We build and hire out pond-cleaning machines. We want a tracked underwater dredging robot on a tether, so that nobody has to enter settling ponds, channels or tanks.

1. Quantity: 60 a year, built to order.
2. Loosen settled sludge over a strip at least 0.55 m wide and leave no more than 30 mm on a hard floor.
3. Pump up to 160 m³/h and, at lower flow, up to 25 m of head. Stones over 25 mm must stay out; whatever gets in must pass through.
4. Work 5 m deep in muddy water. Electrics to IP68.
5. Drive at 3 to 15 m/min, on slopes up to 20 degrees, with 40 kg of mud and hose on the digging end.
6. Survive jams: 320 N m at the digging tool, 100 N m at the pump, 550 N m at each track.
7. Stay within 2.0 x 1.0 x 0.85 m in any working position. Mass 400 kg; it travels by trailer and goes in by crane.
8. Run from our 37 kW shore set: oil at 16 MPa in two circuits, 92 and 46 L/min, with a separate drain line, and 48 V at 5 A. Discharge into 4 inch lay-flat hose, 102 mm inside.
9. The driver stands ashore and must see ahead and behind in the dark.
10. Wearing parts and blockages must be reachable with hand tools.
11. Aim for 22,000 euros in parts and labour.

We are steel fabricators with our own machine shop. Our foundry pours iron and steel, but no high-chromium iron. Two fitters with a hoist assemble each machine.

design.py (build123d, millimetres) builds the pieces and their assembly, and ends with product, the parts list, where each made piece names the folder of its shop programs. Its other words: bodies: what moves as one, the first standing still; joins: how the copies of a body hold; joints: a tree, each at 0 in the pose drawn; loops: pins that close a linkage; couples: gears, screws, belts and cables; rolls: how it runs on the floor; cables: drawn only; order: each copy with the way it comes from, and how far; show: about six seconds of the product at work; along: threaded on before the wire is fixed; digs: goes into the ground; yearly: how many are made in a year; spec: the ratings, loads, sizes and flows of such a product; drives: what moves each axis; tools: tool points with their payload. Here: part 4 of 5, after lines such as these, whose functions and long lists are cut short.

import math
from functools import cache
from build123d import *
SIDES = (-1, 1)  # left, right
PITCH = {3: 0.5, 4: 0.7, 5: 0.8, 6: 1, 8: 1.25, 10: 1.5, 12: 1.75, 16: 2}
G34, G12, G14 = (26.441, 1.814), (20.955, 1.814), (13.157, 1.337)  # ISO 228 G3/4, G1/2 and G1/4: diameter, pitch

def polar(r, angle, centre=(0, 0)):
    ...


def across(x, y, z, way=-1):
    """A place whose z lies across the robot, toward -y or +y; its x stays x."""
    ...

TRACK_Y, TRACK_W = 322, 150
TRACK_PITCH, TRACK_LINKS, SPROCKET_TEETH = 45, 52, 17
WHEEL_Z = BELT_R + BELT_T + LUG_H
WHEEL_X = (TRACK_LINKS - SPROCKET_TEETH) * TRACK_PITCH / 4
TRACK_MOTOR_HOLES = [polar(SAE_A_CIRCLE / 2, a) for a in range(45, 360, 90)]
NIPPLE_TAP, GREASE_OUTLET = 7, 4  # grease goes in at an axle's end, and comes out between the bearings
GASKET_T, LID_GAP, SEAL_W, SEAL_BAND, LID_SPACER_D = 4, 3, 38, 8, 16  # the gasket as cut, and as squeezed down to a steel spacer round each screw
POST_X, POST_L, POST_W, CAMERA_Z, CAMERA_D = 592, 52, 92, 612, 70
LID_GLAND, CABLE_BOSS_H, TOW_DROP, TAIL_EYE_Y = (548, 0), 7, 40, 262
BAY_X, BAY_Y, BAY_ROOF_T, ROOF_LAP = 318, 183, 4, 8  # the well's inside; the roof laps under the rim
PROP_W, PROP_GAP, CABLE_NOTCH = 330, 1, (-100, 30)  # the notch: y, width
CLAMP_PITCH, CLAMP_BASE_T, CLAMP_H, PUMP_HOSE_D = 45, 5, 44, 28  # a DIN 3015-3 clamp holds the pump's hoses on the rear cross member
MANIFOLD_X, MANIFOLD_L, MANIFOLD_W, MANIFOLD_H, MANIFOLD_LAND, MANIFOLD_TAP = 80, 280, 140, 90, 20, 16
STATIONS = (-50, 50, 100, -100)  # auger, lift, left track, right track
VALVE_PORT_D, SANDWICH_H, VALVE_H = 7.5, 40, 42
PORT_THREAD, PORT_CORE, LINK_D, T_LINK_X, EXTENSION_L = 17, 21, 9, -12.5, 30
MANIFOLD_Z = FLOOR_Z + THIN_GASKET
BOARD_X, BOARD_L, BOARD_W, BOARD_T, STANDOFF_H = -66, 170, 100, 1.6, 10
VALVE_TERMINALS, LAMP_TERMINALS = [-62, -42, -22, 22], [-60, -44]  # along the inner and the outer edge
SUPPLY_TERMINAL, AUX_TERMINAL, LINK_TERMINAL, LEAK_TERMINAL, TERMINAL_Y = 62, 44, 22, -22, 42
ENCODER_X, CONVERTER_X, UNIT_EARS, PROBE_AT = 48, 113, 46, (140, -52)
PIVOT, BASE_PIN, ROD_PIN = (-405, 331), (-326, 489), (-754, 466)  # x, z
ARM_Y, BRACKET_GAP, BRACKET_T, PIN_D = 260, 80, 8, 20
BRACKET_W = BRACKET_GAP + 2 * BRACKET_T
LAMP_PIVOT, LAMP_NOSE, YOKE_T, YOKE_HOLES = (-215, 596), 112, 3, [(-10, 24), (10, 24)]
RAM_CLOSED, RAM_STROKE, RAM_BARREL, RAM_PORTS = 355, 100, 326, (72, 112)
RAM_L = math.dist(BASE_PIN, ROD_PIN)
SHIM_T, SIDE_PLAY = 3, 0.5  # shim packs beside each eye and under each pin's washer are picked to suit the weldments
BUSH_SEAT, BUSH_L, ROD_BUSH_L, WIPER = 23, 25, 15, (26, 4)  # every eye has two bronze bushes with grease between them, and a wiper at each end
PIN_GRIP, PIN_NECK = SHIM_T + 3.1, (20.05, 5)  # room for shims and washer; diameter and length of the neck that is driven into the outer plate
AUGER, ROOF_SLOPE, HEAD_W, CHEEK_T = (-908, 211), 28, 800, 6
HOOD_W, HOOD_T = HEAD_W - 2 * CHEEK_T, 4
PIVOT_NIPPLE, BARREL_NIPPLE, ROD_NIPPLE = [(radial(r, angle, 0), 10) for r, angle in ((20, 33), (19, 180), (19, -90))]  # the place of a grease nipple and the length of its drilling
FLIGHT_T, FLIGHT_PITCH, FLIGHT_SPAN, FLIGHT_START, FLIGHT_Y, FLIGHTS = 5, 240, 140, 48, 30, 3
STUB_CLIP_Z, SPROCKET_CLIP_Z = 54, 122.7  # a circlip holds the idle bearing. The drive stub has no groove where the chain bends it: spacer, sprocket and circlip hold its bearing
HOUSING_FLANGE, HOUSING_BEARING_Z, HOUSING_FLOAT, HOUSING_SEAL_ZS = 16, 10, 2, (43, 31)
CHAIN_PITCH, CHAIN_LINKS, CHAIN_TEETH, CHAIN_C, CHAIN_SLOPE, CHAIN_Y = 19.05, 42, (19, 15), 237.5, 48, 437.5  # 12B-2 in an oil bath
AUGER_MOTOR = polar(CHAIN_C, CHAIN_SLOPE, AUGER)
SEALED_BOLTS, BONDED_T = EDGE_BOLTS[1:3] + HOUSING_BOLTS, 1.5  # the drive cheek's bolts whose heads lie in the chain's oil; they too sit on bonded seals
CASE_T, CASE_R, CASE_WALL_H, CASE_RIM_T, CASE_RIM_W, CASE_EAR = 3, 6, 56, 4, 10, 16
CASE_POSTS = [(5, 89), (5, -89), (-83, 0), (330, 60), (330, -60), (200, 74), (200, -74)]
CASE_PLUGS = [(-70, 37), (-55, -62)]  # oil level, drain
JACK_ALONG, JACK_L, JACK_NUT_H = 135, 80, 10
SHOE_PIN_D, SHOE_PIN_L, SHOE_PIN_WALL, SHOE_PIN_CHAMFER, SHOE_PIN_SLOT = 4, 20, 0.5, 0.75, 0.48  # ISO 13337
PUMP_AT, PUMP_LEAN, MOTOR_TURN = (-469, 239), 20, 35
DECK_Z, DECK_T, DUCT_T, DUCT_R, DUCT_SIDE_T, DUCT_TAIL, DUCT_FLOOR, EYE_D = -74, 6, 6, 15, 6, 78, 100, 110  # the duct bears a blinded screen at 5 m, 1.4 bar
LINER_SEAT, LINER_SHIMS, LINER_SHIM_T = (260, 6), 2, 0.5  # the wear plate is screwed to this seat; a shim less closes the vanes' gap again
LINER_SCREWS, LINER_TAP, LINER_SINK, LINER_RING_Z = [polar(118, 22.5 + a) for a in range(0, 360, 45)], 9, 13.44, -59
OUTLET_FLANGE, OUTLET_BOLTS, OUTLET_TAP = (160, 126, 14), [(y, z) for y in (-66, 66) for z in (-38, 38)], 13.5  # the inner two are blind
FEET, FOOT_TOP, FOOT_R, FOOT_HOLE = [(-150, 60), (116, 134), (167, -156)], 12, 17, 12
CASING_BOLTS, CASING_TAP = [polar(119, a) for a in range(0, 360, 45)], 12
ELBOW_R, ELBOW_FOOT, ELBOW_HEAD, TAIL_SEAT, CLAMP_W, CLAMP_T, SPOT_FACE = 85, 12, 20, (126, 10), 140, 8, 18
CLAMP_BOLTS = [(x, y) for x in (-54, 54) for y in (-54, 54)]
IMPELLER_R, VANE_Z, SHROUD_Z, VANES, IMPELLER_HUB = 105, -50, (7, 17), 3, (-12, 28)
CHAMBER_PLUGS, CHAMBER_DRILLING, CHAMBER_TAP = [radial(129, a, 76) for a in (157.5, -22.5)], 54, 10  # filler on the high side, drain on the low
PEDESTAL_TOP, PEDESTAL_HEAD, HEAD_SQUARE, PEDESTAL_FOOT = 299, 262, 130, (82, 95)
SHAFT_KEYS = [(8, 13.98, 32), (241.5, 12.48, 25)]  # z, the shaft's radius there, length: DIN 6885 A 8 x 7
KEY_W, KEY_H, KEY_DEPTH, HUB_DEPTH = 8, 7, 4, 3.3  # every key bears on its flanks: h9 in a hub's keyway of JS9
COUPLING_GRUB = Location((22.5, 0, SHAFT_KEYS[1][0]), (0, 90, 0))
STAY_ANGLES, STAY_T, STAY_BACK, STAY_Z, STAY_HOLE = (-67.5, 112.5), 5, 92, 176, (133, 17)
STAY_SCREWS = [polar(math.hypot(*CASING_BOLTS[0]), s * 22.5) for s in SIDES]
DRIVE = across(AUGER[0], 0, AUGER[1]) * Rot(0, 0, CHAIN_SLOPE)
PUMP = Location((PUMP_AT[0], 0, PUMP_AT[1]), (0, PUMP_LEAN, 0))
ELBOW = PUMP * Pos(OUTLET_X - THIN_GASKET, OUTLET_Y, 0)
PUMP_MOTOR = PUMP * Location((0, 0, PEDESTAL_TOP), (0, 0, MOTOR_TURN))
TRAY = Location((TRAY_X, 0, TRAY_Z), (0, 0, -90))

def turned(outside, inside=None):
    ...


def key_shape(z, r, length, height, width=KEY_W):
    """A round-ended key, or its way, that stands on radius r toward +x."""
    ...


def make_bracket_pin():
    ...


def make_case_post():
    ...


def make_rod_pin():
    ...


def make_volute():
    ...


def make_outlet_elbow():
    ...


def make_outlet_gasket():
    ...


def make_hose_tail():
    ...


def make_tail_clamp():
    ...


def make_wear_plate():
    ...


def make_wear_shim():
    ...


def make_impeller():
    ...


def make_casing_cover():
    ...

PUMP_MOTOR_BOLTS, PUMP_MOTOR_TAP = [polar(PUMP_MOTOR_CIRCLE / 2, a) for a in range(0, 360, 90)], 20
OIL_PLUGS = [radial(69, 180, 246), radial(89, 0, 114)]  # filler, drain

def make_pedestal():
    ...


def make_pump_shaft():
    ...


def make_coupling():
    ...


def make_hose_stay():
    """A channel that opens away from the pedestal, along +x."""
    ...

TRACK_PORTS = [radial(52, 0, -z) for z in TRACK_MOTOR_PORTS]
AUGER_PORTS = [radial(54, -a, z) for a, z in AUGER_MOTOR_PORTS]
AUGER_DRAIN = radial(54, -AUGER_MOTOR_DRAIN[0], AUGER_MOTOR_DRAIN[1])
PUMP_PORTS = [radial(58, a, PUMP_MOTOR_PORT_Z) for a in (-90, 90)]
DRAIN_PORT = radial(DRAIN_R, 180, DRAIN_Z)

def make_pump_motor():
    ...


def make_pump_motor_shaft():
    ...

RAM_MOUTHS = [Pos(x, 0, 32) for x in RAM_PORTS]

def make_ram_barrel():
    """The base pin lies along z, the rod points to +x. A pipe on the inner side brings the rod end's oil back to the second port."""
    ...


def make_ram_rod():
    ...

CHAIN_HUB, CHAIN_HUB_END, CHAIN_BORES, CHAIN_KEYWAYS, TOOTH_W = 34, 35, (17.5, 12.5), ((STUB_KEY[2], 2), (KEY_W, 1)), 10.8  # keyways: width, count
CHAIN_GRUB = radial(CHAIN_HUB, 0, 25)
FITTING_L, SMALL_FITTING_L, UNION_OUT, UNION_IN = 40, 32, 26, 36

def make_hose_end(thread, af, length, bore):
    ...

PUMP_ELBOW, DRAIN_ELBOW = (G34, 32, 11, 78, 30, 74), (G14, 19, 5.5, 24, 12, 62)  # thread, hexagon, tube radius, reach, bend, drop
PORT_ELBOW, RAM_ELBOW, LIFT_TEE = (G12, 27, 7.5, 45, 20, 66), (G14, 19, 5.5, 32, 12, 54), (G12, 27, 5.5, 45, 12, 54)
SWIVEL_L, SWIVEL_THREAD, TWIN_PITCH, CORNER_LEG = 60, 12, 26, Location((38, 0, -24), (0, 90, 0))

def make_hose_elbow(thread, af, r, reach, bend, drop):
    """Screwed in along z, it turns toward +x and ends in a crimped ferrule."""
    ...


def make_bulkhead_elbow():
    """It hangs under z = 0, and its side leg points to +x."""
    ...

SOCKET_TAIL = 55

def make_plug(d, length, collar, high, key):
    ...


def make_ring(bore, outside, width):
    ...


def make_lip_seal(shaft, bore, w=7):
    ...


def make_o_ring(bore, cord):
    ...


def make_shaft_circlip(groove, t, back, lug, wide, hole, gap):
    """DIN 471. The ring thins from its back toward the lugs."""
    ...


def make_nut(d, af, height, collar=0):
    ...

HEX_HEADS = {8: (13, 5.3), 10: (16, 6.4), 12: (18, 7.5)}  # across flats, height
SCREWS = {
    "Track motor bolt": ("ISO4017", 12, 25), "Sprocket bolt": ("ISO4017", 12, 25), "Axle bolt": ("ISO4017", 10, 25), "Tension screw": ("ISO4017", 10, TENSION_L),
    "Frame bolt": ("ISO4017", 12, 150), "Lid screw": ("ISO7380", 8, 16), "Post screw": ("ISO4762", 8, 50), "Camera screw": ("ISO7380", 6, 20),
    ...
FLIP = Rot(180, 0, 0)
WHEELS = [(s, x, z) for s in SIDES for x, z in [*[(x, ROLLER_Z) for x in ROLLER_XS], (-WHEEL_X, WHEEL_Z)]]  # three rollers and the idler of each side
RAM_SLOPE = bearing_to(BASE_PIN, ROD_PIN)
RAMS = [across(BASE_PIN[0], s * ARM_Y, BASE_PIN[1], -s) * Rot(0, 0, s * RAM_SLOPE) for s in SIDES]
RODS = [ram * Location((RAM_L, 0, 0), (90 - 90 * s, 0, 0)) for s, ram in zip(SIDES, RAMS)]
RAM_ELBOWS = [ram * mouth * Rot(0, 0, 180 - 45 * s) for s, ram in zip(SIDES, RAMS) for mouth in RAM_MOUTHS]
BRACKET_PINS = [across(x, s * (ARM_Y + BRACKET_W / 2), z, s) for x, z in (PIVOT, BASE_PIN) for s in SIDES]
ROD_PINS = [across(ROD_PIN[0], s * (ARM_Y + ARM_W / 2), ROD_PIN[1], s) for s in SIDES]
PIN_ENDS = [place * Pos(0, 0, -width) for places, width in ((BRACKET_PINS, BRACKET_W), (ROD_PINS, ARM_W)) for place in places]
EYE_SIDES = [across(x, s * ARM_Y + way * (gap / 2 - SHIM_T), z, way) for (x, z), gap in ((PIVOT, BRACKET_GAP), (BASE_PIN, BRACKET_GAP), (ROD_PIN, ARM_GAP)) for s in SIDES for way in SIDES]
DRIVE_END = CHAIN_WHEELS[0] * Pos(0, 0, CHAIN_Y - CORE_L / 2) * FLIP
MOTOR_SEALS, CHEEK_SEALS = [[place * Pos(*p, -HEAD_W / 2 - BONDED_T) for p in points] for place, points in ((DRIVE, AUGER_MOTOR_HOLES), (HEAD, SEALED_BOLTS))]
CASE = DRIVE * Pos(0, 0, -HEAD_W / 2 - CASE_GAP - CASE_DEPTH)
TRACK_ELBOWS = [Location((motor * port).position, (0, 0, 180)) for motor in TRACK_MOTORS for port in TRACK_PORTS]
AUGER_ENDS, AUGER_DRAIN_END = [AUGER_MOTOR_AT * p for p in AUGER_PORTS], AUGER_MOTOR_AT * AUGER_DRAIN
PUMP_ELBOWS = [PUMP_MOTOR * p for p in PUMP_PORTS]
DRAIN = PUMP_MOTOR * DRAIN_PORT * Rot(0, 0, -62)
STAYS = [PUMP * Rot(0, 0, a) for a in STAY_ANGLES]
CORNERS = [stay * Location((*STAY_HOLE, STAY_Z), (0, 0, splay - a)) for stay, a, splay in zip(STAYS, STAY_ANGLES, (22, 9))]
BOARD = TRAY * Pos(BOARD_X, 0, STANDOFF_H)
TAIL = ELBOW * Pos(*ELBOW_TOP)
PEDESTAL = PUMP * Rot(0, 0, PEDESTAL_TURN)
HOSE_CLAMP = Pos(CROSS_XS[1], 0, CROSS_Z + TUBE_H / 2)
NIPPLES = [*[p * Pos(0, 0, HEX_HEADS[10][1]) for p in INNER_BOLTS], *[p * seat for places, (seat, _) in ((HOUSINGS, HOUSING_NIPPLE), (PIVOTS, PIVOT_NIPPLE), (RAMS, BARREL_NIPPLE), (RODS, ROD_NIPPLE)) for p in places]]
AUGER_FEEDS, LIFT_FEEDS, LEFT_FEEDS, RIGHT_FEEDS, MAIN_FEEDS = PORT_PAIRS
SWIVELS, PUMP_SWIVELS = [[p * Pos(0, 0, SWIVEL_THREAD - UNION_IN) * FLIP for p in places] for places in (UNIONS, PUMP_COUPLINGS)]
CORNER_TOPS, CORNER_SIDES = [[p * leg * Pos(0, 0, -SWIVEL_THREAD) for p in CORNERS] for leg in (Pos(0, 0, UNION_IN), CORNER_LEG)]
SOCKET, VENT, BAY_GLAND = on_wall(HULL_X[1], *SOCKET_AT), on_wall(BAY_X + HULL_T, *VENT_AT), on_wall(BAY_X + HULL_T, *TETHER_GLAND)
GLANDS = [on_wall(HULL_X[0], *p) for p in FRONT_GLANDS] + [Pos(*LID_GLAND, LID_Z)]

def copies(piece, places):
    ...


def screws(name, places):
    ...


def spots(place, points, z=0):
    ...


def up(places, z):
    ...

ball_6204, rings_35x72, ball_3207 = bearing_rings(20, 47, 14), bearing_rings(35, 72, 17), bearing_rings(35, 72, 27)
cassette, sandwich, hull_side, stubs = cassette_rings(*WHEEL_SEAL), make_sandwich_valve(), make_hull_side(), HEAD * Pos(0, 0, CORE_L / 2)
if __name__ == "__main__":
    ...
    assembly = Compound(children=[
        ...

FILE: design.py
        *copies(make_plug(10, 10, 14, 3, 5), [p * FLIP for p in spots(CASE, CASE_PLUGS)]),  # Case plug
        *copies(make_case_post(), spots(CASE, CASE_POSTS, CASE_T)),  # Case post
        *screws("Case screw", spots(DRIVE, CASE_POSTS, -HOOD_W / 2)),  # Case screw
        PUMP * make_volute(),  # Volute-1
        PUMP * make_wear_plate(),  # Wear plate-1
        *copies(make_wear_shim(), [PUMP * Pos(0, 0, DECK_Z + LINER_SEAT[1] - LINER_SHIM_T * k) for k in range(1, LINER_SHIMS + 1)]),  # Wear shim
        *screws("Wear plate screw", [p * FLIP for p in spots(PUMP, LINER_SCREWS, DECK_Z)]),  # Wear plate screw
        *screws("Foot screw", spots(PUMP, FEET, FOOT_TOP)),  # Foot screw
        ELBOW * make_outlet_elbow(),  # Outlet elbow-1
        ELBOW * Location(Plane.YZ) * make_outlet_gasket(),  # Outlet gasket-1
        *screws("Elbow screw", [ELBOW * Location((-ELBOW_FOOT, y, z), (0, -90, 0)) for y, z in OUTLET_BOLTS]),  # Elbow screw
        TAIL * make_hose_tail(),  # Hose tail-1
        TAIL * Pos(0, 0, -5) * make_o_ring(120.6, 3),  # Tail O-ring-1
        TAIL * make_tail_clamp(),  # Tail clamp-1
        *screws("Clamp bolt", spots(TAIL, CLAMP_BOLTS, CLAMP_T)),  # Clamp bolt
        PUMP * make_casing_cover(),  # Casing cover-1
        *copies(make_plug(8, 8, 0, 0, 4), [PUMP * p for p in CHAMBER_PLUGS]),  # Chamber plug
        *copies(make_o_ring(210.6, 3), [PUMP * Pos(0, 0, z) for z in (64, LINER_RING_Z)]),  # Casing O-ring
        PUMP * make_pump_shaft(),  # Pump shaft-1
        PUMP * Pos(0, 0, 98) * ball_3207[0],  # Thrust bearing inner-1
        PUMP * Pos(0, 0, 98) * ball_3207[1],  # Thrust bearing outer-1
        PUMP * Pos(0, 0, 204) * rings_35x72[0],  # Top bearing inner-1
        PUMP * Pos(0, 0, 204) * rings_35x72[1],  # Top bearing outer-1
        *copies(make_shaft_circlip(33, 1.5, 3.9, 5.6, 5, 2.5, 5), [*[PUMP * Pos(0, 0, z) for z in (96.5, 221)], stubs * Pos(0, 0, STUB_CLIP_Z), DRIVE_END * Pos(0, 0, SPROCKET_CLIP_Z)]),  # Shaft circlip
        PUMP * Pos(0, 0, 80) * make_lip_seal(35, 52),  # Pump lip seal-1
        PUMP * Pos(0, 0, 58) * make_ring(37, 56.06, 10),  # Face seal seat-1
        PUMP * turned([(26, 28), (26, 32), (24, 33), (24, 47), (26, 48), (26, 54), (22, 54), (22, 58)], [(17.48, 28), (17.48, 50), (19, 50), (19, 58)]),  # Face seal head-1
        PUMP * make_impeller(),  # Impeller-1
        PUMP * Pos(0, 0, IMPELLER_HUB[0] - 6) * make_ring(17, 40, 6),  # Impeller washer-1
        PUMP * Pos(0, 0, IMPELLER_HUB[0] - 6) * FLIP * make_nut(16, 24, 14.8, 4.8),  # Lock nut-1
        PUMP * Pos(SHAFT_KEYS[1][1] - KEY_DEPTH, 0, SHAFT_KEYS[1][0]) * key_shape(0, 0, SHAFT_KEYS[1][2], KEY_H),  # Short key-1
        PUMP * make_coupling(),  # Coupling-1
        *screws("Coupling grub screw", [PUMP * COUPLING_GRUB * Pos(0, 0, SHAFT_KEYS[1][1] + KEY_H - KEY_DEPTH + 6 - 22.5)]),  # Coupling grub screw
        PUMP * Pos(0, 0, PEDESTAL_FOOT[0] + 0.8) * make_o_ring(163.6, 2),  # Pedestal O-ring-1
        PUMP * Pos(0, 0, PEDESTAL_TOP - 0.8) * make_o_ring(99.6, 2),  # Motor O-ring-1
        PEDESTAL * make_pedestal(),  # Pedestal-1
        *copies(make_plug(10, 8, 0, 0, 5), up([PEDESTAL * p for p in OIL_PLUGS], 1)),  # Oil plug
        *screws("Casing screw", spots(PUMP, [*CASING_BOLTS[:2], *CASING_BOLTS[4:6]], PEDESTAL_FOOT[1])),  # Casing screw
        *copies(make_hose_stay(), STAYS),  # Hose stay
        *screws("Stay screw", [p for stay in STAYS for p in spots(stay, STAY_SCREWS, PEDESTAL_FOOT[1] + STAY_T)]),  # Stay screw
        *copies(make_bulkhead_elbow(), CORNERS),  # Bulkhead elbow
        PUMP_MOTOR * make_pump_motor(),  # Pump motor-1
        PUMP * Pos(0, 0, PEDESTAL_TOP) * make_pump_motor_shaft(),  # Pump motor shaft-1
        *screws("Pump motor screw", spots(PUMP_MOTOR * Rot(0, 0, 45), PUMP_MOTOR_BOLTS, 14)),  # Pump motor screw
        *copies(make_hose_elbow(*PUMP_ELBOW), PUMP_ELBOWS),  # Hose elbow
        DRAIN * make_hose_elbow(*DRAIN_ELBOW),  # Drain elbow-1
        *copies(make_ram_barrel(), RAMS),  # Cylinder barrel
        *copies(make_ram_rod(), RODS),  # Cylinder rod
        *copies(make_hose_elbow(*RAM_ELBOW), RAM_ELBOWS),  # Cylinder elbow
        AUGER_DRAIN_END * make_hose_end(G14, 19, SMALL_FITTING_L, 6),  # Small hose end-1
        *copies(make_bracket_pin(), BRACKET_PINS),  # Bracket pin
        *copies(make_rod_pin(), ROD_PINS),  # Rod pin
        *copies(make_ring(20.1, 36, SHIM_T), [*EYE_SIDES, *up(PIN_ENDS, -SHIM_T)]),  # Shim pack
        *copies(make_ring(21, 37, 3), up(PIN_ENDS, -SHIM_T - 3)),  # Pin washer
        *copies(make_shaft_circlip(19, 1.2, 2.6, 4, 4, 2, 3.6), up(PIN_ENDS, -PIN_GRIP - 1.25)),  # Pin circlip
    ])


# ================================================================ the product
YELLOW, BLACK, SILVER, STAINLESS, ZINC, BLACK_ZINC, RUBBER = "#fbc51a paint", "#141414 paint", "#d6d4d0 paint", "stainless steel", "zinc steel", "blackened steel", "black rubber"
S235, S355, C45, CRMO, WEAR, IRON, NBR = "mild steel S235", "structural steel S355", "steel C45", "alloy steel 42CrMo4", "wear steel 450 HB", "ductile iron", "rubber NBR"
X, Y, Z, NX, NY, NZ = [1, 0, 0], [0, 1, 0], [0, 0, 1], [-1, 0, 0], [0, -1, 0], [0, 0, -1]
OUTWARD, SIDE_NAMES, M22, M30 = (NY, Y), ("left", "right"), (22, 1.5), (30, 2)


def point(place, z=0):
    return [round(v, 2) for v in (place * Pos(0, 0, z)).position]


def way(place, sign=1):
    return [round(sign * v, 5) for v in Plane(place).z_dir]


def some(piece, *numbers):
    return [f"{piece}-{n}" for n in numbers]


def span(piece, first, last):
    return some(piece, *range(first, last + 1))


def ones(*pieces):
    return [f"{piece}-1" for piece in pieces]


def made(material, finish, *names):
    return {name: {"folder": name.lower().replace(" ", "_"), "material": material, "finish": finish} for name in names}


def unit(name, finish, material, grams, *threads):
    return {"bought": name, "finish": finish, "material": material, "grams": grams, **({"threads": list(threads)} if threads else {})}


def thread(male, size, place, depth):
    d, pitch = size if isinstance(size, tuple) else (size, PITCH[size])
    return {"male": male, "d": d, "pitch": pitch, "from": point(place), "to": point(place, -depth)}


def two_parts(names, name, finishes, grams, threads=((), ())):
    return {piece: unit(name, finish, "steel", g, *t) for piece, finish, g, t in zip(names, finishes, grams, threads)}


def ball_bearing(piece, name, grams):
    return two_parts((f"{piece} inner", f"{piece} outer"), name, ("steel", "steel"), (round(0.35 * grams), round(0.65 * grams)))


def screw_metal(name):
    if name in A4_SCREWS:
        return {"finish": STAINLESS, "material": "stainless steel 316"}
    return {"finish": "blackened steel" if name in BLACK_SCREWS else ZINC}


BLACK_SCREWS = ("Lid screw", "Post screw", "Camera screw", "Arm screw", "Screen screw", "Case screw")
A4_SCREWS = ("Lamp screw", "Clamp bolt", "Board screw")  # they lie on stainless steel or brass, which would eat zinc
PIECES = {
    **made(S235, YELLOW, "Cross member", "Rail", "Rail post", "Tail plate", "Tension lug", "Track cover", "Hull side", "Hull front", "Hull rear", "Hull rim", "Lamp shelf",
           "Mount bar", "Hood flange", "Arm nose", "Arm bottom", "Duct side", "Hatch", "Hose stay", "Chain case", "Case wall", "Upper case wall", "Case rim", "Case post"),
    **made(S355, YELLOW, "Hull floor", "Bay wall", "Bay side", "Bay roof", "Lid", "Left lamp arm", "Right lamp arm", "Hose tail", "Tow lug", "Bracket", "Front eye", "Hood", "Arm plate", "Arm doubler", "Arm top", "Pivot boss", "Pump deck", "Duct floor", "Cheek", "Drive cheek"),
    **made(S235, BLACK, "Frame spacer", "Frame post", "Cover boss", "Trim weight"), **made(S355, BLACK, "Inner plate", "Outer plate", "Auger tube", "Left flight", "Right flight", "Idle stub", "Drive stub"),
    **made(C45, BLACK, "Roller"), **made(C45, YELLOW, "Bearing housing"), **made(C45, ZINC, "Roller axle"), **made(C45, "steel", "Coupling", "Stub spacer"),
    **made(CRMO, ZINC, "Idler axle"), **made("stainless steel 420", "blackened steel", "Bracket pin", "Rod pin"),
    **made("stainless steel 420", STAINLESS, "Pump shaft", "Auger sleeve"), **made("stainless steel 304", STAINLESS, "Tail clamp", "Seal sleeve", "Wear shim"),
    **made(IRON, BLACK, "Idler", "Track sprocket"),  # grade GJS-600-3
    **made(IRON, YELLOW, "Volute", "Outlet elbow", "Casing cover"), **made("cast iron", YELLOW, "Pedestal"),  # the cover is GJS-500-7: taper plugs wedge its rim
    **made(CRMO, "#8f3d22 paint", "Impeller"), **made(WEAR, ZINC, "Wear plate"),
    **made(WEAR, "#8f3d22 paint", "Screen"), **made(NBR, RUBBER, "Lid gasket", "Case gasket", "Outlet gasket", "Manifold gasket", "Hatch gasket"), **made("aluminium 6061-T6", BLACK, "Camera post"),
    **made("aluminium 6061-T6", "dark grey", "Manifold"), **made("acetal (POM)", "black plastic", "Chain shoe"), **made("aluminium 5052-H32", "aluminium", "Tray"), **made("FR4", "green", "Driver board"),
    **made(S235, YELLOW, "Tension bar"), **made(CRMO, ZINC, "Chain screw"),
    # Every screw without a lock nut goes in with thread locker. It is not listed as a piece or a join
    **{name: {"bought": f"{standard} M{d}x{length}", **screw_metal(name)} for name, (standard, d, length) in SCREWS.items() if name not in ("Cheek bolt", "Sealed bolt")},
    "Sealed bolt": unit("hexagon bolt M12 x 20, class 8.8, precoated with thread lock, ISO 4017", ZINC, "steel, class 8.8", 31, thread(True, 12, Pos(), 20)),
    "Cheek bolt": unit("hex flange bolt M12 x 20, class 8.8, black, DIN 6921", "blackened steel", "steel, class 8.8", 42, thread(True, 12, Pos(), 20)),
    **{name: unit(f"hexagon weld nut DIN 929 M{d}", YELLOW, S235, grams, thread(False, d, Pos(0, 0, high), high)) for name, d, high, grams in (("Screen nut", 6, 5, 3), ("Hatch nut", 8, 6.5, 6), ("Deck nut", 10, 8, 10))},
    "Sealing nut": unit("sealing lock nut M12, with polyamide ring", ZINC, "steel", 15, thread(False, 12, Pos(0, 0, JACK_NUT_H), JACK_NUT_H)),
    "Shoe pin": unit(f"slotted spring pin ISO 13337 {SHOE_PIN_D} x {SHOE_PIN_L}, light duty, 8 kN", "blackened steel", "spring steel", 0.8),
    "Bonded seal": unit("bonded seal M12, 12.7 x 18 x 1.5, steel and NBR", ZINC, "steel", 1),
    "Grease bolt": unit("greaseable hexagon bolt M10 x 25, class 8.8, bored, head tapped M6", ZINC, "steel", 23, thread(True, 10, Pos(), 25), thread(False, 6, Pos(0, 0, HEX_HEADS[10][1]), 6)),
    "Idler nipple": unit("flush grease nipple M10x1, DIN 3405 A, stainless", STAINLESS, "stainless steel 304", 5, thread(True, (10, 1), Pos(), 5)),
    "Case nut": unit("hexagon weld nut DIN 929 M10x1", YELLOW, S235, 10, thread(False, (10, 1), Pos(0, 0, 8), 8)),
    "Shim pack": unit(f"shim washers 20 x 36, A2, picked to make about {SHIM_T} mm", STAINLESS, "stainless steel 304", 16),
    "Lid spacer": unit(f"spacer washer 8.4 x {LID_SPACER_D} x {LID_GAP}, A4", STAINLESS, "stainless steel 316", 3.5),
    "Locating ring": unit(f"bearing locating ring 63 x 72 x {HOUSING_FLOAT}", "steel", "steel", 15),
    "Grease nipple": unit("flush grease nipple M6, DIN 3405 A, stainless", STAINLESS, "stainless steel 304", 2, thread(True, 6, Pos(), 5)),
    "Tension nut": {"bought": "ISO4032 M10"}, "Auger motor nut": {"bought": "ISO7040 M12"}, "Trim nut": {"bought": "ISO7040 M12"}, "Lock nut": {"bought": "ISO7040 M16", "finish": STAINLESS, "material": "stainless steel 316"}, "Pin washer": {"bought": "ISO7089 M20", "finish": BLACK_ZINC},
    "Sprocket washer": unit("washer DIN 440 R 13.5 x 44 x 4", ZINC, "steel", 43),
    "Impeller washer": unit("heavy washer DIN 7349 17 x 40 x 6, A4", STAINLESS, "stainless steel 316", 49),
    "Wheel bearing inner": {"bought": "BEARING 6204"}, "Wheel bearing outer": {"bought": "BEARING 6204"},
    **ball_bearing("Auger bearing", "self-aligning barrel roller bearing 20207, 35 x 72 x 17", 300), **ball_bearing("Top bearing", "ball bearing 6207 C3, 35 x 72 x 17", 290),
    **ball_bearing("Thrust bearing", "double-row angular-contact ball bearing 3207, 35 x 72 x 27", 440),
    **{name: unit("cassette seal for mud, 25 x 47 x 10, three lips, purges grease, nbr", RUBBER, NBR, grams) for name, grams in (("Wheel seal inner", 14), ("Wheel seal", 22))},
    "Pin wiper": unit("pin wiper seal 20 x 26 x 4, purges grease, nbr", RUBBER, NBR, 2), "Auger seal": unit("rotary shaft seal 40 x 62 x 7, type AS, nbr", RUBBER, NBR, 24),
    "Pump lip seal": unit("rotary shaft seal 35 x 52 x 7, type AS, nbr", RUBBER, NBR, 17),
    **two_parts(("Face seal seat", "Face seal head"), "mechanical face seal 35 mm, silicon carbide, NBR bellows", ("dark grey", STAINLESS), (45, 140)),
    **{f"{name} O-ring": {"bought": f"ORING {size}", "material": NBR} for name, size in (("Housing", "76x2"), ("Tail", "120x3"), ("Casing", "210x3"), ("Pedestal", "164x2"), ("Motor", "100x2"), ("Auger motor", "86x2"))},
    "Bore circlip": unit("bore circlip DIN 472 72 x 2.5, groove 75 x 2.65", "blackened steel", "spring steel", 20),
    "Shaft circlip": unit("shaft circlip DIN 471 35 x 1.5, groove 33 x 1.6", "blackened steel", "spring steel", 4),
    "Pin circlip": unit("shaft circlip DIN 471 20 x 1.2, groove 19 x 1.3", "blackened steel", "spring steel", 1.3),
    "Key": unit("round-ended key 8 x 7 x 32, DIN 6885", "steel", C45, 13), "Short key": unit("round-ended key 8 x 7 x 25, DIN 6885", "steel", C45, 10),
    "Auger key": unit("round-ended key 10 x 8 x 45, DIN 6885", "steel", C45, 27),
    **{name: unit(f"wrapped bronze bush with grease pockets 20 x 23 x {length}", "bronze", "phosphor bronze", grams) for name, length, grams in (("Pivot bush", BUSH_L, 21), ("Rod bush", ROD_BUSH_L, 13))},
    "Track": unit(f"rubber track {TRACK_W} x {TRACK_PITCH} x {TRACK_LINKS}, steel cord", RUBBER, "rubber NR", 11000),
    "Chain": unit(f"roller chain 12B-2, duplex, {CHAIN_LINKS} pitches", "steel", "steel", 1840),
    "Auger sprocket": unit("sprocket 12B-2, 19 teeth, bore 35, two keyways 10", "blackened steel", C45, 1950, thread(False, 8, CHAIN_GRUB, CHAIN_HUB - CHAIN_BORES[0] - HUB_DEPTH)),
    "Motor sprocket": unit("sprocket 12B-2, 15 teeth, bore 25, keyway 8", "blackened steel", C45, 1600, thread(False, 8, CHAIN_GRUB, CHAIN_HUB - CHAIN_BORES[1] - HUB_DEPTH)),

    **two_parts(("Track motor", "Track motor shaft"), "hydraulic orbital motor 250 cm3, 16 MPa, square flange, 32 mm keyed shaft, high-pressure shaft seal for 15 MPa", (BLACK, "steel"), (8200, 1100),
                ([*[thread(False, 12, p, 18) for p in spots(Pos(), TRACK_MOTOR_HOLES)], *[thread(False, G12, p, 16) for p in TRACK_PORTS]], [thread(False, 12, Pos(0, 0, 76), 24)])),
    **two_parts(("Auger motor", "Auger motor shaft"), "hydraulic orbital motor 125 cm3, 16 MPa, SAE A flange, long bearing nose, 25 mm keyed shaft, case drain", (BLACK, "steel"), (9600, 650),
                ([*[thread(False, G12, p, 16) for p in AUGER_PORTS], thread(False, G14, AUGER_DRAIN, 13)], [])),
    **two_parts(("Pump motor", "Pump motor shaft"), "reversible hydraulic gear motor 45 cm3, 16 MPa, ISO 3019-2 flange 100, 25 mm keyed shaft", (SILVER, "steel"), (7400, 400),
                ([*[thread(False, G34, p, 18) for p in PUMP_PORTS], thread(False, G14, DRAIN_PORT, 13)], [])),
    **two_parts(("Cylinder barrel", "Cylinder rod"), f"hydraulic cylinder made to length, bore 40, rod 25, stroke {RAM_STROKE}, {RAM_CLOSED} closed, wide eyes bored for bushes, 180 bar", (BLACK, "blackened steel"), (3300, 1150),
                ([*[thread(False, G14, p, 13) for p in RAM_MOUTHS], thread(False, 6, BARREL_NIPPLE[0], NIPPLE_TAP)], [thread(False, 6, ROD_NIPPLE[0], NIPPLE_TAP)])),
    "Proportional valve": unit("4/3 proportional spool valve ISO 4401-03, A and B open to T at rest, coils 24 V 0.86 A", "#2b4f8c paint", "cast iron", 1950),
    **{name: unit(f"sandwich {kind} ISO 4401-03", ZINC, "steel", 1100) for name, kind in (
        ("Relief valve", "cross-port relief valve, 15 MPa"), ("Counterbalance valve", "double counterbalance valve"))},
    "Hose end": unit("swivel hose fitting G1/2, crimped", ZINC, "steel", 140, thread(True, G12, Pos(), 14)),
    "Small hose end": unit("swivel hose fitting G1/4, crimped", ZINC, "steel", 55, thread(True, G14, Pos(), 9.8)),
    "Hose elbow": unit("swept 90 degree swivel hose fitting G3/4, crimped", ZINC, "steel", 480, thread(True, G34, Pos(), 16.6)),
    "Clamp base": unit(f"weld plate of a twin hose clamp DIN 3015-3, {PUMP_HOSE_D} mm", YELLOW, S235, 95, thread(False, 8, Pos(0, 0, CLAMP_BASE_T + 6), CLAMP_BASE_T + 6)),
    "Hose clamp": unit(f"twin hose clamp DIN 3015-3, {PUMP_HOSE_D} mm, with cover plate", "black plastic", "polypropylene", 100),
    "Pump union": unit("hydraulic bulkhead union 22L, M30 x 2", ZINC, "steel", 230, thread(True, M30, Pos(), UNION_IN)),
    "Pump union nut": unit("lock nut M30 x 2", BLACK_ZINC, "steel", 47, thread(False, M30, Pos(0, 0, 8), 8)),
    "Vent valve": unit("pressure relief valve for sealed housings, opens at 0.2 bar, 14 mm bore, with bleed pin, M22 x 1.5, with O-ring", STAINLESS, "stainless steel 316", 105, thread(True, M22, Pos(), 18)),
    "Drain elbow": unit("swept 90 degree swivel hose fitting G1/4, crimped", ZINC, "steel", 90, thread(True, G14, Pos(), 9.8)),
    "Bulkhead union": unit("hydraulic bulkhead union 15L, M22 x 1.5", ZINC, "steel", 140, thread(True, M22, Pos(), UNION_IN)),
    "Port elbow": unit("swept 90 degree swivel hose fitting G1/2, crimped", ZINC, "steel", 190, thread(True, G12, Pos(), 14)),
    "Cylinder elbow": unit("swept 90 degree swivel hose fitting G1/4, long, crimped", BLACK_ZINC, "steel", 95, thread(True, G14, Pos(), 9.8)),
    "Lift tee": unit("adjustable branch tee G1/2 with two crimped hose tails DN 6", ZINC, "steel", 250, thread(True, G12, Pos(), 14)),
    "Port extension": unit(f"hydraulic extension G1/2, male and female, {EXTENSION_L} long", ZINC, "steel", 115, thread(True, G12, Pos(), 14), thread(False, G12, Pos(0, 0, EXTENSION_L), PORT_THREAD)),
    "Swivel end": unit("swivel hose fitting 15L, M22 x 1.5, crimped", ZINC, "steel", 130, thread(False, M22, Pos(0, 0, SWIVEL_THREAD), SWIVEL_THREAD)),
    "Drain branch": unit("swivel branch 15L, M22 x 1.5, with two crimped hose tails DN 6", ZINC, "steel", 190, thread(False, M22, Pos(0, 0, SWIVEL_THREAD), SWIVEL_THREAD)),
    "Pump swivel end": unit("swivel hose fitting 22L, M30 x 2, crimped", BLACK_ZINC, "steel", 250, thread(False, M30, Pos(0, 0, SWIVEL_THREAD), SWIVEL_THREAD)),
    "Bulkhead elbow": unit("hydraulic bulkhead elbow 22L, M30 x 2", BLACK_ZINC, "steel", 340, thread(True, M30, Pos(0, 0, UNION_IN), UNION_IN), thread(True, M30, CORNER_LEG, 20)),
    "Tether socket": unit("subsea bulkhead socket, 8 poles, keyed, 300 V 10 A, M22 x 1.5, with moulded tail", "brass", "brass", 180, thread(True, M22, Pos(), 18)),
    # Each lock nut is of the metal of its union, socket or valve
    "Bulkhead nut": unit("lock nut M22 x 1.5", ZINC, "steel", 25, thread(False, M22, Pos(0, 0, 8), 8)),
    "Brass bulkhead nut": unit("lock nut M22 x 1.5, brass", "brass", "brass", 27, thread(False, M22, Pos(0, 0, 8), 8)),
    "Stainless bulkhead nut": unit("lock nut M22 x 1.5, A4", STAINLESS, "stainless steel 316", 25, thread(False, M22, Pos(0, 0, 8), 8)),
    "Cable gland": {"bought": "GLAND M12", "finish": "black plastic"}, "Gland nut": unit("gland lock nut M12 x 1.5", "chrome", "brass", 2, thread(False, (12, 1.5), Pos(0, 0, 2.8), 2.8)),
    "Tether gland": {"bought": "GLAND M16", "finish": "chrome"}, "Tether gland nut": unit("gland lock nut M16 x 1.5", "chrome", "brass", 3, thread(False, (16, 1.5), Pos(0, 0, 2.8), 2.8)),
    "Gallery plug": unit("screw plug DIN908 G1/2, steel, hexagon socket 10", ZINC, "steel", 50, thread(True, G12, Pos(), 14)),
    "Drilling plug": unit("screw plug DIN908 M10x1, steel, hexagon socket 5", ZINC, "steel", 8, thread(True, (10, 1), Pos(), 8)),
    "Case plug": unit("screw plug M10x1 x 10 with collar and NBR seal, hexagon socket 5", ZINC, "steel", 9, thread(True, (10, 1), Pos(), 10)),
    "Chamber plug": unit("taper screw plug DIN906 M8x1, steel, hexagon socket 4", ZINC, "steel", 3, thread(True, (8, 1), Pos(), 8)),
    "Oil plug": unit("taper screw plug DIN906 M10x1, steel, hexagon socket 5", BLACK_ZINC, "steel", 4, thread(True, (10, 1), Pos(), 8)),
    "Standoff": unit("brass board spacer M3 x 10 with stud", "brass", "brass", 2, thread(True, 3, Pos(), 6), thread(False, 3, Pos(0, 0, STANDOFF_H), 6)),
    **{name: unit(kind, *rest) for kind, housing, grams, glass_grams, width in (
        ("underwater LED lamp 24 V 27 W, IP68", "Lamp", 1300, 45, BRACKET_W - 2 * YOKE_T),
        ("underwater video camera with LED ring, 24 V 27 W, IP68", "Front camera", 1350, 45, BRACKET_W - 2 * YOKE_T),
        ("underwater video camera with LED ring, 12 V 6 W, IP68", "Camera", 950, 28, CAMERA_D + 1))
       for name, *rest in ((housing, STAINLESS, "stainless steel 316", grams, *[thread(False, 6, across(0, s * width / 2, 0, s), 12) for s in SIDES]), (f"{housing} glass", "clear", "glass", glass_grams))},
    "Converter": unit("DC-DC converter 48 V to 24 V 10 A, potted", "aluminium", "aluminium", 300),
    "Video encoder": unit("two-channel two-wire video encoder 24 V 4 W, with 12 V camera supply", "black plastic", "aluminium", 110),
    "Leak probe": unit("miniature float switch for oil and water, reed contact", "white plastic", "polypropylene", 12),
}

# ---------------------------------------------------------------- links and axes
WHEEL_NAMES = [f"{side} {name}" for side in SIDE_NAMES for name in ("front roller", "middle roller", "rear roller", "idler")]
WHEEL_COPIES = [*span("Roller", 1, 3), "Idler-1", *span("Roller", 4, 6), "Idler-2"]
AXLE_COPIES = [*span("Roller axle", 1, 3), "Idler axle-1", *span("Roller axle", 4, 6), "Idler axle-2"]
BODIES = {
    "chassis": ones("Cross member"),
    **{f"{side} sprocket": [f"{piece}-{k}" for piece in ("Track sprocket", "Track motor shaft", "Sprocket washer", "Sprocket bolt")] for k, side in enumerate(SIDE_NAMES, 1)},
    **{name: [wheel, *some("Wheel bearing outer", 2 * k + 1, 2 * k + 2), *some("Wheel seal", 2 * k + 1, 2 * k + 2)] for k, (name, wheel) in enumerate(zip(WHEEL_NAMES, WHEEL_COPIES))},
    "head": [*ones("Hood", "Duct floor", "Hatch", "Hatch gasket", "Pump deck", "Screen", "Cheek", "Drive cheek", "Auger motor", "Auger motor O-ring", "Small hose end", "Chain", "Chain case", "Case wall", "Upper case wall", "Case rim", "Case gasket",
                   "Chain screw", "Tension bar", "Sealing nut", "Chain shoe", "Shoe pin", "Volute", "Wear plate", "Outlet elbow", "Outlet gasket", "Hose tail",
                   "Tail O-ring", "Tail clamp", "Casing cover", "Thrust bearing outer", "Top bearing outer", "Pump lip seal", "Face seal seat", "Pedestal", "Pedestal O-ring", "Motor O-ring", "Pump motor", "Drain elbow"),
             *[copy for piece, count in {"Hood flange": 2, "Arm plate": 4, "Arm doubler": 4, "Arm nose": 2, "Arm top": 2, "Arm bottom": 2, "Pivot boss": 2, "Pivot bush": 4, "Pin wiper": 4, "Duct side": 2, "Deck nut": 3, "Screen nut": 4, "Screen screw": 4, "Cheek bolt": 16, "Sealed bolt": len(SEALED_BOLTS),
                                         "Bearing housing": 2, "Auger bearing outer": 2, "Bore circlip": 3, "Auger seal": 4, "Bonded seal": len(MOTOR_SEALS + CHEEK_SEALS), "Auger motor bolt": 2, "Auger motor nut": 2, "Case post": len(CASE_POSTS), "Case screw": len(CASE_POSTS),
                                         "Case nut": 2, "Case plug": 2, "Housing O-ring": 2, "Locating ring": 2, "Hatch nut": 4, "Hatch screw": 4, "Oil plug": 2, "Chamber plug": 2, "Casing O-ring": 2, "Wear shim": LINER_SHIMS, "Wear plate screw": len(LINER_SCREWS),
                                         "Foot screw": 3, "Elbow screw": 4, "Clamp bolt": 4, "Casing screw": 4, "Stay screw": 4, "Hose stay": 2, "Bulkhead elbow": 2, "Pump motor screw": 4, "Hose elbow": 2, "Hose end": 2, "Rod pin": 2}.items()
               for copy in span(piece, 1, count)], *span("Grease nipple", 7, 10), *some("Pump union nut", 3, 4), *span("Pump swivel end", 3, 6), *some("Shim pack", 9, 10, 11, 12, 17, 18), *some("Pin washer", 5, 6), *some("Pin circlip", 5, 6)],
    "auger": [*ones("Auger tube", "Idle stub", "Drive stub", "Stub spacer", "Auger sprocket", "Chain grub screw"), *some("Auger key", 1, 2), *span("Left flight", 1, FLIGHTS), *span("Right flight", 1, FLIGHTS), *some("Auger sleeve", 1, 2), *some("Auger bearing inner", 1, 2), *some("Shaft circlip", 3, 4)],
    "auger motor": [*ones("Auger motor shaft", "Motor sprocket"), "Chain grub screw-2"],
    "impeller": [*ones("Pump shaft", "Impeller", "Impeller washer", "Thrust bearing inner", "Top bearing inner", "Face seal head", "Key", "Short key", "Coupling", "Coupling grub screw", "Pump motor shaft", "Lock nut"), *some("Shaft circlip", 1, 2)],
    **{f"{side} barrel": [f"Cylinder barrel-{k}", *some("Cylinder elbow", 2 * k - 1, 2 * k), *some("Pivot bush", 2 * k + 3, 2 * k + 4), *some("Pin wiper", 2 * k + 3, 2 * k + 4), f"Grease nipple-{k + 10}"] for k, side in enumerate(SIDE_NAMES, 1)},
    **{f"{side} rod": [f"Cylinder rod-{k}", *some("Rod bush", 2 * k - 1, 2 * k), *some("Pin wiper", 2 * k + 7, 2 * k + 8), f"Grease nipple-{k + 12}"] for k, side in enumerate(SIDE_NAMES, 1)},
}


def lift_at(ram):
    """The head's angle when the cylinders are this long."""
    a, b = math.dist(PIVOT, BASE_PIN), math.dist(PIVOT, ROD_PIN)
    drawn, now = [math.degrees(math.acos((a * a + b * b - c * c) / (2 * a * b))) for c in (RAM_L, ram)]
    return math.trunc(10 * (drawn - now)) / 10


LIFT_RANGE = [lift_at(RAM_CLOSED + RAM_STROKE), lift_at(RAM_CLOSED)]  # the cylinders' stroke ends are the stops


def hinge(name, on, moves, at, axis, **more):
    return {"name": name, "type": "hinge", "on": on, "moves": moves, "at": list(at), "axis": axis, **more}


def in_plane(xz, y=0):
    return [xz[0], y, xz[1]]


JOINTS = [
    *[hinge(f"{side} track", "chassis", f"{side} sprocket", (WHEEL_X, s * TRACK_Y, WHEEL_Z), NY) for s, side in zip(SIDES, SIDE_NAMES)],
    *[hinge(name, "chassis", name, (x, s * TRACK_Y, z), NY) for name, (s, x, z) in zip(WHEEL_NAMES, WHEELS)],
    hinge("lift", "chassis", "head", in_plane(PIVOT), Y, range=LIFT_RANGE),
    hinge("auger", "head", "auger", in_plane(AUGER), NY),
    hinge("auger motor", "head", "auger motor", in_plane(AUGER_MOTOR, CHAIN_Y), NY),
    hinge("impeller", "head", "impeller", in_plane(PUMP_AT), way(PUMP, -1)),
    *[hinge(f"{side} barrel", "chassis", f"{side} barrel", in_plane(BASE_PIN, s * ARM_Y), Y, range=[-8.5, 22]) for s, side in zip(SIDES, SIDE_NAMES)],
    *[{"name": f"{side} rod", "type": "slide", "on": f"{side} barrel", "moves": f"{side} rod", "at": in_plane(ROD_PIN, s * ARM_Y), "axis": in_plane(polar(1, RAM_SLOPE)),
       "range": [RAM_CLOSED - RAM_L, RAM_CLOSED + RAM_STROKE - RAM_L]} for s, side in zip(SIDES, SIDE_NAMES)],
]


def joined(kind, copies, to):
    """Each copy with the one copy `to`, or with its partner in the list."""
    return [[a, b, kind] for a, b in zip(copies, [to] * len(copies) if isinstance(to, str) else to, strict=True)]


def twice(copies):
    return [copy for copy in copies for _ in SIDES]


WALLS, BAY_WALLS = [*some("Hull side", 1, 2), "Hull front-1", "Hull rear-1"], [*some("Bay side", 1, 2), "Bay wall-1"]
CASE_WALLS, EYES = ones("Upper case wall", "Case wall"), [copy for piece in ("Pivot boss", "Cylinder barrel", "Cylinder rod") for copy in some(piece, 1, 2)]
JOINS = [
    *[j for member in some("Cross member", 1, 2) for j in joined("weld", some("Inner plate", 1, 2), member)],
    *joined("weld", span("Rail post", 1, 4), twice(some("Cross member", 1, 2))), *joined("weld", span("Rail post", 1, 4), some("Rail", 1, 2, 1, 2)),
    *joined("weld", [*some("Rail", 1, 2), "Hull floor-1"], "Tail plate-1"), *joined("weld", ones("Clamp base"), "Cross member-2"), *joined("weld", span("Frame post", 1, 4), twice(some("Inner plate", 1, 2))),
    *joined("weld", span("Frame spacer", 1, 6), some("Inner plate", 1, 1, 1, 2, 2, 2)), *joined("weld", span("Cover boss", 1, 6), some("Track cover", 1, 1, 1, 2, 2, 2)),
    *joined("weld", span("Tension lug", 1, 4), ["Outer plate-1", "Inner plate-1", "Inner plate-2", "Outer plate-2"]),
    *joined("weld", [*some("Rail", 1, 2), *some("Mount bar", 1, 2), *WALLS, *BAY_WALLS], "Hull floor-1"), *joined("weld", [*WALLS, *BAY_WALLS[:2]], "Hull rim-1"),
    *[j for wall in ones("Hull front", "Bay wall") for j in joined("weld", some("Bay side", 1, 2), wall)], *joined("weld", [*BAY_WALLS, "Hull rim-1"], "Bay roof-1"),
    *joined("weld", [*WALLS[:2], *some("Bracket", 1, 2)], "Hull front-1"), *joined("weld", [*WALLS[:2], "Tow lug-1"], "Hull rear-1"), *joined("weld", span("Tow lug", 1, 3), "Hull rim-1"), *joined("weld", some("Tow lug", 2, 3), WALLS[:2]), *joined("weld", some("Front eye", 1, 2), some("Bracket", 3, 4)), *joined("weld", some("Bracket", 3, 4), WALLS[:2]),
    *joined("weld", span("Bracket", 1, 4), some("Lamp shelf", 1, 2, 1, 2)),
    *joined("weld", [*some("Hood flange", 1, 2), *span("Arm plate", 1, 4), *some("Duct side", 1, 2), "Duct floor-1", "Pump deck-1"], "Hood-1"),
    *[j for piece in ("Arm nose", "Arm top", "Arm bottom", "Pivot boss") for j in joined("weld", span("Arm plate", 1, 4), some(piece, 1, 2, 1, 2))],
    *joined("weld", span("Arm doubler", 1, 4), span("Arm plate", 1, 4)), *joined("weld", span("Arm doubler", 1, 4), some("Arm top", 1, 2, 1, 2)), *joined("weld", span("Hatch nut", 1, 4), "Duct floor-1"),
    *joined("weld", some("Duct side", 1, 2), some("Arm plate", 1, 2)), *joined("weld", some("Duct side", 1, 2), "Duct floor-1"), *joined("weld", [*some("Duct side", 1, 2), "Duct floor-1"], "Pump deck-1"),
    *joined("weld", [*ones("Idle stub", "Drive stub"), *span("Left flight", 1, FLIGHTS), *span("Right flight", 1, FLIGHTS)], "Auger tube-1"),
    *[j for piece in ("Left flight", "Right flight") for j in joined("weld", span(piece, 1, FLIGHTS - 1), span(piece, 2, FLIGHTS))],
    *[j for plate in ones("Chain case", "Case rim") for j in joined("weld", [*span("Case post", 1, len(CASE_POSTS)), *CASE_WALLS], plate)], *joined("weld", ones("Case wall", "Tension bar"), "Upper case wall-1"),
    *joined("weld", some("Case nut", 1, 2), "Chain case-1"), *joined("weld", span("Screen nut", 1, 4), "Hood-1"), *joined("weld", span("Deck nut", 1, 3), "Pump deck-1"),
    *joined("press", span("Wheel bearing outer", 1, 16), twice(WHEEL_COPIES)), *joined("press", span("Wheel seal", 1, 16), twice(WHEEL_COPIES)), *joined("press", span("Seal sleeve", 1, 16), twice(AXLE_COPIES)),
    *joined("press", span("Wheel seal inner", 1, 16), span("Seal sleeve", 1, 16)),
    *joined("press", [*span("Pivot bush", 1, 8), *span("Rod bush", 1, 4)], twice(EYES)), *joined("press", span("Pin wiper", 1, 12), twice(EYES)), *joined("press", span("Auger seal", 1, 4), twice(some("Bearing housing", 1, 2))),
    *[j for piece in ("Auger sleeve", "Auger bearing inner") for j in joined("press", some(piece, 1, 2), ones("Idle stub", "Drive stub"))],
    *joined("press", ones("Thrust bearing inner", "Top bearing inner"), "Pump shaft-1"), *joined("press", ones("Pump lip seal"), "Casing cover-1"), *joined("press", ones("Shoe pin"), "Chain shoe-1"),
    *joined("press", ones("Face seal head", "Face seal seat"), ones("Pump shaft", "Casing cover")),  # each grips by its rubber, and the seal's spring holds them on hub and shoulder
    *joined("press", [*span("Bracket pin", 1, 4), *some("Rod pin", 1, 2)], [*some("Bracket", 3, 4, 3, 4), *some("Arm plate", 3, 4)]),
    # Circlips are set into their grooves with pliers
    *joined("snap", span("Bore circlip", 1, 3), [*some("Bearing housing", 1, 2), "Casing cover-1"]), *joined("snap", span("Shaft circlip", 1, 4), ones("Pump shaft", "Pump shaft", "Idle stub", "Drive stub")),
    *joined("snap", span("Pin circlip", 1, 6), [*span("Bracket pin", 1, 4), *some("Rod pin", 1, 2)]),
]


# ---------------------------------------------------------------- hoses and cables
def leaves(body, place, z):
    return [body, point(place, z), way(place)]


def enters(body, place, z):
    return [body, point(place, z), way(place, -1)]


def via(*rows, body="chassis"):
    return [[body, list(at), [round(v, 4) for v in Vector(*heading).normalized()]] for at, heading in rows]


def line(d, *through, finish=RUBBER):
    return {"d": d, "finish": finish, "through": list(through)}


def ferrule(place, sizes):
    return place * Location((sizes[5], 0, sizes[3]), (0, 90, 0))


def twin_end(place, s):
    return place * Pos(0, s * TWIN_PITCH / 2)


def route(name):
    return [row for body, *rows in HOSE_ROUTES[name] for row in via(rows, body=body)]


def spiral_guard(start, end, length, pitch=15, d=5):
    """Wound round the upper stretch of a pump hose, which shifts a little sideways between its ferrules."""
    r, (x, y, z) = (PUMP_HOSE_D + d) / 2, (start.inverse() * end).position
    lead = math.degrees(math.atan(pitch / (2 * math.pi * r)))
    shares = [(d + pitch * k / 4) / z for k in range(4 * (length - d) // pitch)]
    quarters = [start * Location((x * t * t * (3 - 2 * t), y * t * t * (3 - 2 * t), z * t), (0, 0, 90 * k)) * Location((r, 0, 0), (lead - 90, 0, 0)) for k, t in enumerate(shares)]
    return line(d, *[leaves("head", quarter, 0) for quarter in quarters], finish="black plastic")


def terminal(x, edge):  # a lead ends in a keyed plug on the board's header; the plug is left out
    return via((point(BOARD * Pos(x, edge * TERMINAL_Y), 12 if x == SUPPLY_TERMINAL else 9.5), NZ))[0]


def on_tray(x, y, z, heading):
    return via((point(TRAY * Pos(x, y), z), heading))[0]


def lamp_cable(side, rows):
    s = SIDES[side]
    return line(6, *via(((LAMP_PIVOT[0] + 14 + CABLE_BOSS_H, s * ARM_Y, LAMP_PIVOT[1]), X), ((-160, s * 220, 568), (0, -s, -1)), ((-160, s * 165, 460), (0, -0.3 * s, -1))), enters("chassis", GLANDS[side], 22), enters("chassis", GLANDS[side], -8),
                *via(*rows), terminal(LAMP_TERMINALS[side], 1))


def valve_cable(station, at):
    y, (x, goal, _) = -station, terminal(at, -1)[1]
    return line(6, *via(((MANIFOLD_X + 13, y, VALVE_TOP + 10), X), ((x - 35, y, VALVE_TOP + 10), X), ((x + 4, (y + goal) / 2, 415), (0, goal - y, -90))), terminal(at, -1), finish="grey plastic")


# The shore station, 37 kW, has two pumps at 16 MPa, each with its own pair of hoses in the tether, so that the slurry pump takes no pressure from the other axes.
#   Pump circuit, DN 19, switched, set and reversed ashore: 68 L/min at 1450 rpm for 160 m3/h; 92 L/min at 1950 rpm for 25 m of head.
#   Work circuit, DN 12, 46 L/min at constant pressure, through the manifold. Auger: a 32 L/min spool, for 200 rpm. Each track: an 8 L/min spool, 1 to 5 L/min for 3 to 15 m/min.
#     Lift: an 8 L/min spool, 2 to 4 L/min. Should a valve's face leak, the float switch reports it and the vent valve spares the lid.
#   The cases of the pump's and the auger's motor drain ashore through a fifth hose, DN 12. The slow track motors have high-pressure shaft seals.
#   Hoses are EN 857 2SC. Over the whole lift none bends tighter than its least radius: DN 6, 75; DN 10, 90; DN 12, 130; DN 19, 200.
# 48 V 5 A, fused ashore, comes down the tether to the socket, and the converter makes 24 V 10 A of it. On the driver board every cable that leaves has a fuse of its own:
#   24 V: eight pulsed outputs (four at most are on), with one cable, a 2 A fuse and a shunt to each valve: the controller holds the coil's current, 0.86 A at most, hot or cold;
#         a switched output of 1.1 A for the lamp, and 1.1 A, always on, for the front camera, whose video pair goes on to the encoder; each has a 2 A fuse and a front gland;
#         0.5 A, fused 1 A, for the video encoder, which feeds the rear camera 12 V through the lid's gland. Cameras and encoder share the board's ground.
#   5 V 0.1 A, from the board's regulator: microcontroller, shunt amplifiers, RS-485 link to the socket, and the leak probe's input.
# The stop button is ashore: it cuts both oil circuits and 48 V, and every spool springs to rest.
VALVE_TOP, GUARD_L, DN6, DN10, DN12 = MANIFOLD_Z + MANIFOLD_H + SANDWICH_H + VALVE_H, 110, 13.5, 17, 20.5
HOSE_ROUTES = {  # the body, place and heading of each point on the way
    "left pump": [("chassis", (30, -1, 186), (99, 2, -12))],
    "right pump": [("chassis", (-82, 95, 241), (91, -32, -27))],
    "pump drain": [("head", (-453, 124, 548), (32, 60, -74)), ("head", (-400, 170, 466), (67, 24, -70)), ("chassis", (-54, 164, 284), (98, -9, -20)), ("chassis", (285, 145, 268), (100, -5, -2))],
    "auger drain": [("head", (-361, 172, 383), (86, -6, -51)), ("chassis", (-43, 158, 250), (98, 0, -18))],
    "auger A": [("head", (-639, 153, 523), (93, -3, 37)), ("head", (-325, 124, 380), (71, -15, -69))],
    "auger B": [("head", (-608, 155, 303), (90, 3, -44)), ("chassis", (-128, 130, 227), (97, -23, 3))],
    "left lower": [("chassis", (-209, -127, 276), (72, 55, -42))],
    "left raise": [("chassis", (-270, -164, 291), (64, 35, -69)), ("chassis", (-138, -97, 223), (93, 36, -10))],
    "right lower": [("chassis", (-284, 176, 386), (67, -48, -57)), ("chassis", (-171, -9, 292), (80, -57, -20))],
    "right raise": [("chassis", (-253, 164, 339), (74, -61, -28)), ("chassis", (-116, -17, 266), (78, -51, -38))],
}
CLAMP_MOUTHS = [[HOSE_CLAMP * Location((x, s * CLAMP_PITCH / 2, CLAMP_BASE_T + CLAMP_H / 2), (0, 90, 0)) for x in (-15, 15)] for s in SIDES]
DRAIN_TAILS = [twin_end(SWIVELS[2] * Pos(0, 0, 28 + DRAIN_ELBOW[5]), s) for s in SIDES]
CABLES = [
    *[line(PUMP_HOSE_D, leaves("head", ferrule(elbow, PUMP_ELBOW), 0), enters("head", top, SWIVEL_L)) for elbow, top in zip(PUMP_ELBOWS, CORNER_TOPS)],
    *[line(PUMP_HOSE_D, leaves("head", start, SWIVEL_L), *route(f"{side} pump"), *[leaves("chassis", mouth, 0) for mouth in mouths], enters("chassis", end, SWIVEL_L))
      for side, start, mouths, end in zip(SIDE_NAMES, CORNER_SIDES, CLAMP_MOUTHS, PUMP_SWIVELS)],
    line(DN6, leaves("head", ferrule(DRAIN, DRAIN_ELBOW), 0), *route("pump drain"), enters("chassis", DRAIN_TAILS[1], 0)),
    line(DN6, leaves("head", AUGER_DRAIN_END, SMALL_FITTING_L), *route("auger drain"), enters("chassis", DRAIN_TAILS[0], 0)),
    *[line(DN10, leaves("head", start, FITTING_L), *route(f"auger {port}"), enters("chassis", ferrule(end, PORT_ELBOW), 0)) for port, start, end in zip("AB", AUGER_ENDS, AUGER_FEEDS)],
    *[line(DN6, leaves(f"{side} barrel", ferrule(RAM_ELBOWS[2 * n + k], RAM_ELBOW), 0), *route(f"{side} {name}"), enters("chassis", twin_end(ferrule(LIFT_FEEDS[k], LIFT_TEE), SIDES[n]), 0))
      for n, side in enumerate(SIDE_NAMES) for k, name in enumerate(("lower", "raise"))],
    *[line(DN10, leaves("chassis", ferrule(start, PORT_ELBOW), 0), enters("chassis", ferrule(end, PORT_ELBOW), 0)) for start, end in zip(LEFT_FEEDS + RIGHT_FEEDS, TRACK_ELBOWS)],
    *[line(DN12, leaves("chassis", ferrule(start, PORT_ELBOW), 0), enters("chassis", end, SWIVEL_L)) for start, end in zip(MAIN_FEEDS, SWIVELS[1::-1])],
    *[valve_cable(station, at) for station, at in zip(sorted(STATIONS), VALVE_TERMINALS)],
    lamp_cable(0, [((20, -162, 400), X), ((200, -162, 392), X), ((300, -40, 385), Y), ((296, 80, 385), Y)]),
    lamp_cable(1, [((20, 164, 400), X), ((225, 164, 395), X)]),
    line(4, enters("chassis", GLANDS[1], -8), *via(((20, 156, 412), X), ((190, 156, 415), X), ((245, 40, 410), NY)), on_tray(ENCODER_X - 12, -8, 24, NZ), finish="grey plastic"),
    line(4, *via(((POST_X - 24 - CABLE_BOSS_H, 0, CAMERA_Z - 22), NX), ((LID_GLAND[0] - 3, 0, 572), NZ)), enters("chassis", GLANDS[2], 22), enters("chassis", GLANDS[2], -7),
         *via(((LID_GLAND[0], 15, 500), Y), ((480, 220, 505), NX), ((410, 20, 505), NY), ((BAY_X + 20, CABLE_NOTCH[0], 505), NX), ((BAY_X - 15, CABLE_NOTCH[0], 505), NX), ((240, -70, 430), (-0.3, 0.3, -1))),
         on_tray(ENCODER_X, -22, 24, NZ)),  # with a loop, so that the lid can be stood aside
    line(9, enters("chassis", SOCKET, -SOCKET_TAIL), enters("chassis", BAY_GLAND, 25), enters("chassis", BAY_GLAND, -8)),
    line(7, enters("chassis", BAY_GLAND, -8), on_tray(CONVERTER_X, 0, 32, NZ), finish="red plastic"),
    line(7, on_tray(CONVERTER_X - 20, 20, 32, Z), on_tray(45, 30, 80, Y), terminal(SUPPLY_TERMINAL, 1), finish="red plastic"),
    line(4, on_tray(ENCODER_X - 12, 12, 24, Z), on_tray(6, 20, 55, (0.4, 1, 0)), terminal(AUX_TERMINAL, 1), finish="grey plastic"),
    line(4, enters("chassis", BAY_GLAND, -8), *via(((280, -40, 425), Y), ((285, 10, 415), (0.1, 1, -0.5))), terminal(LINK_TERMINAL, 1), finish="grey plastic"),
    line(4, enters("chassis", BAY_GLAND, -8), on_tray(ENCODER_X + 12, 0, 24, NZ), finish="grey plastic"),
    line(3, on_tray(PROBE_AT[0], PROBE_AT[1] - 22, 12, Z), on_tray(PROBE_AT[0] - 22, -70, 36, (0.2, 1, 0)), on_tray(0, -25, 42, (0.6, 1, 0)), on_tray(-62, 15, 45, (0.8, 1, 0)), terminal(LEAK_TERMINAL, 1), finish="grey plastic"),
    spiral_guard(ferrule(PUMP_ELBOWS[0], PUMP_ELBOW), CORNER_TOPS[0] * Pos(0, 0, SWIVEL_L), GUARD_L),
]


# ---------------------------------------------------------------- order of assembly
def put(copies, source=None, travel=None, **more):
    step = {"put": [copies] if isinstance(copies, str) else copies, **more}
    return {**step, "from": source, "travel": travel} if source else step


def group(name, *steps):
    return {"group": name, "steps": list(steps)}


def rings(piece, k=1):
    return [f"{piece} inner-{k}", f"{piece} outer-{k}"]


def nipple(k):
    return put(f"Grease nipple-{k}", way(NIPPLES[k - 1]), 10)


def eye_steps(k):
    """Bushes, wipers and nipple of the two pivots, the two barrels and the two rods."""
    bushes = [*span("Pivot bush", 1, 8), *span("Rod bush", 1, 4)]
    return [*[put(copy, source, 40) for n, source in enumerate(OUTWARD, 2 * k) for copy in (bushes[n], f"Pin wiper-{n + 1}")], nipple(k + 9)]


def wheel_group(k):
    steps = [put(WHEEL_COPIES[k]), put(AXLE_COPIES[k], Y, 150)]
    for n, source in enumerate(OUTWARD, 2 * k + 1):
        steps += [put(rings("Wheel bearing", n), source, 70), put([f"Wheel seal inner-{n}", f"Wheel seal-{n}"], source, 50), put(f"Seal sleeve-{n}", source, 50)]
    return group(WHEEL_NAMES[k], *steps)


def track_steps(side):
    k, out, inward, name = side + 1, OUTWARD[side], OUTWARD[1 - side], SIDE_NAMES[side]
    wheels = range(4 * side, 4 * side + 4)
    return [
        put([f"Track motor-{k}", f"Track motor shaft-{k}"], path=[[0, -SIDES[side] * 80, 0], [0, 0, -260]]), put(span("Track motor bolt", 4 * k - 3, 4 * k), out, 40),
        put(f"Track sprocket-{k}", out, 70), put(f"Sprocket washer-{k}", out, 20), put(f"Sprocket bolt-{k}", out, 40),
        *[step for n in wheels for step in (wheel_group(n), put(f"@{WHEEL_NAMES[n]}", out, 160))], put(span("Grease bolt", 3 * k - 2, 3 * k), inward, 40), put(span("Grease nipple", 3 * k - 2, 3 * k), inward, 10),
        put(f"Track-{k}", in_place="wound"),  # the endless track is levered on from the side, with the idler slid back
        group(f"{name} outer frame", put(f"Outer plate-{k}"), put(f"Tension lug-{3 * k - 2}", out, 40)), put(f"@{name} outer frame", out, 60),
        put([*span("Axle bolt", 3 * k - 2, 3 * k), *some("Post bolt", 2 * k - 1, 2 * k)], out, 40), put(f"Idler nipple-{k}", out, 10),
        put(some("Tension nut", 2 * k - 1, 2 * k), X, 25), put(some("Tension screw", 2 * k - 1, 2 * k), X, 70),
        group(f"{name} cover", put(f"Track cover-{k}"), put(span("Cover boss", 3 * k - 2, 3 * k), inward, 40)), put(f"@{name} cover", out, 60), put(span("Frame bolt", 3 * k - 2, 3 * k), inward, 160),
    ]


def arm_steps(side):
    k = side + 1
    return [group(f"{SIDE_NAMES[side]} arm", put(f"Arm plate-{k}"), put(f"Arm doubler-{k}", OUTWARD[side], 30), put([f"Arm nose-{k}", f"Arm top-{k}", f"Arm bottom-{k}"], OUTWARD[side], 70),
                  group(f"{SIDE_NAMES[side]} outer plate", put(f"Arm plate-{k + 2}"), put(f"Arm doubler-{k + 2}", OUTWARD[1 - side], 30)), put(f"@{SIDE_NAMES[side]} outer plate", OUTWARD[side], 30),
                  put(f"Pivot boss-{k}", OUTWARD[side], 90)), put(f"@{SIDE_NAMES[side]} arm", OUTWARD[side], 200)]


def housing_group(side):
    k, out = side + 1, OUTWARD[side]
    inside = [put(rings("Auger bearing", k), out, 40)]
    if side:  # the drive side's bearing locates the auger
        inside = [put("Locating ring-1", out, 40), *inside, put("Locating ring-2", out, 20)]
    return group(f"{SIDE_NAMES[side]} housing", put(f"Bearing housing-{k}"), put(f"Auger seal-{2 * k - 1}", out, 60), put(f"Auger seal-{2 * k}", out, 50), *inside, put(f"Bore circlip-{k}", out, 20),
                 put(f"Housing O-ring-{k}", out, 10), nipple(k + 6))


def into_bay(copy, place, back):
    """It comes up through the floor's opening."""
    return put(copy, path=[[back, 0, 0], [0, -point(place)[1], 0], [0, 0, -470]])
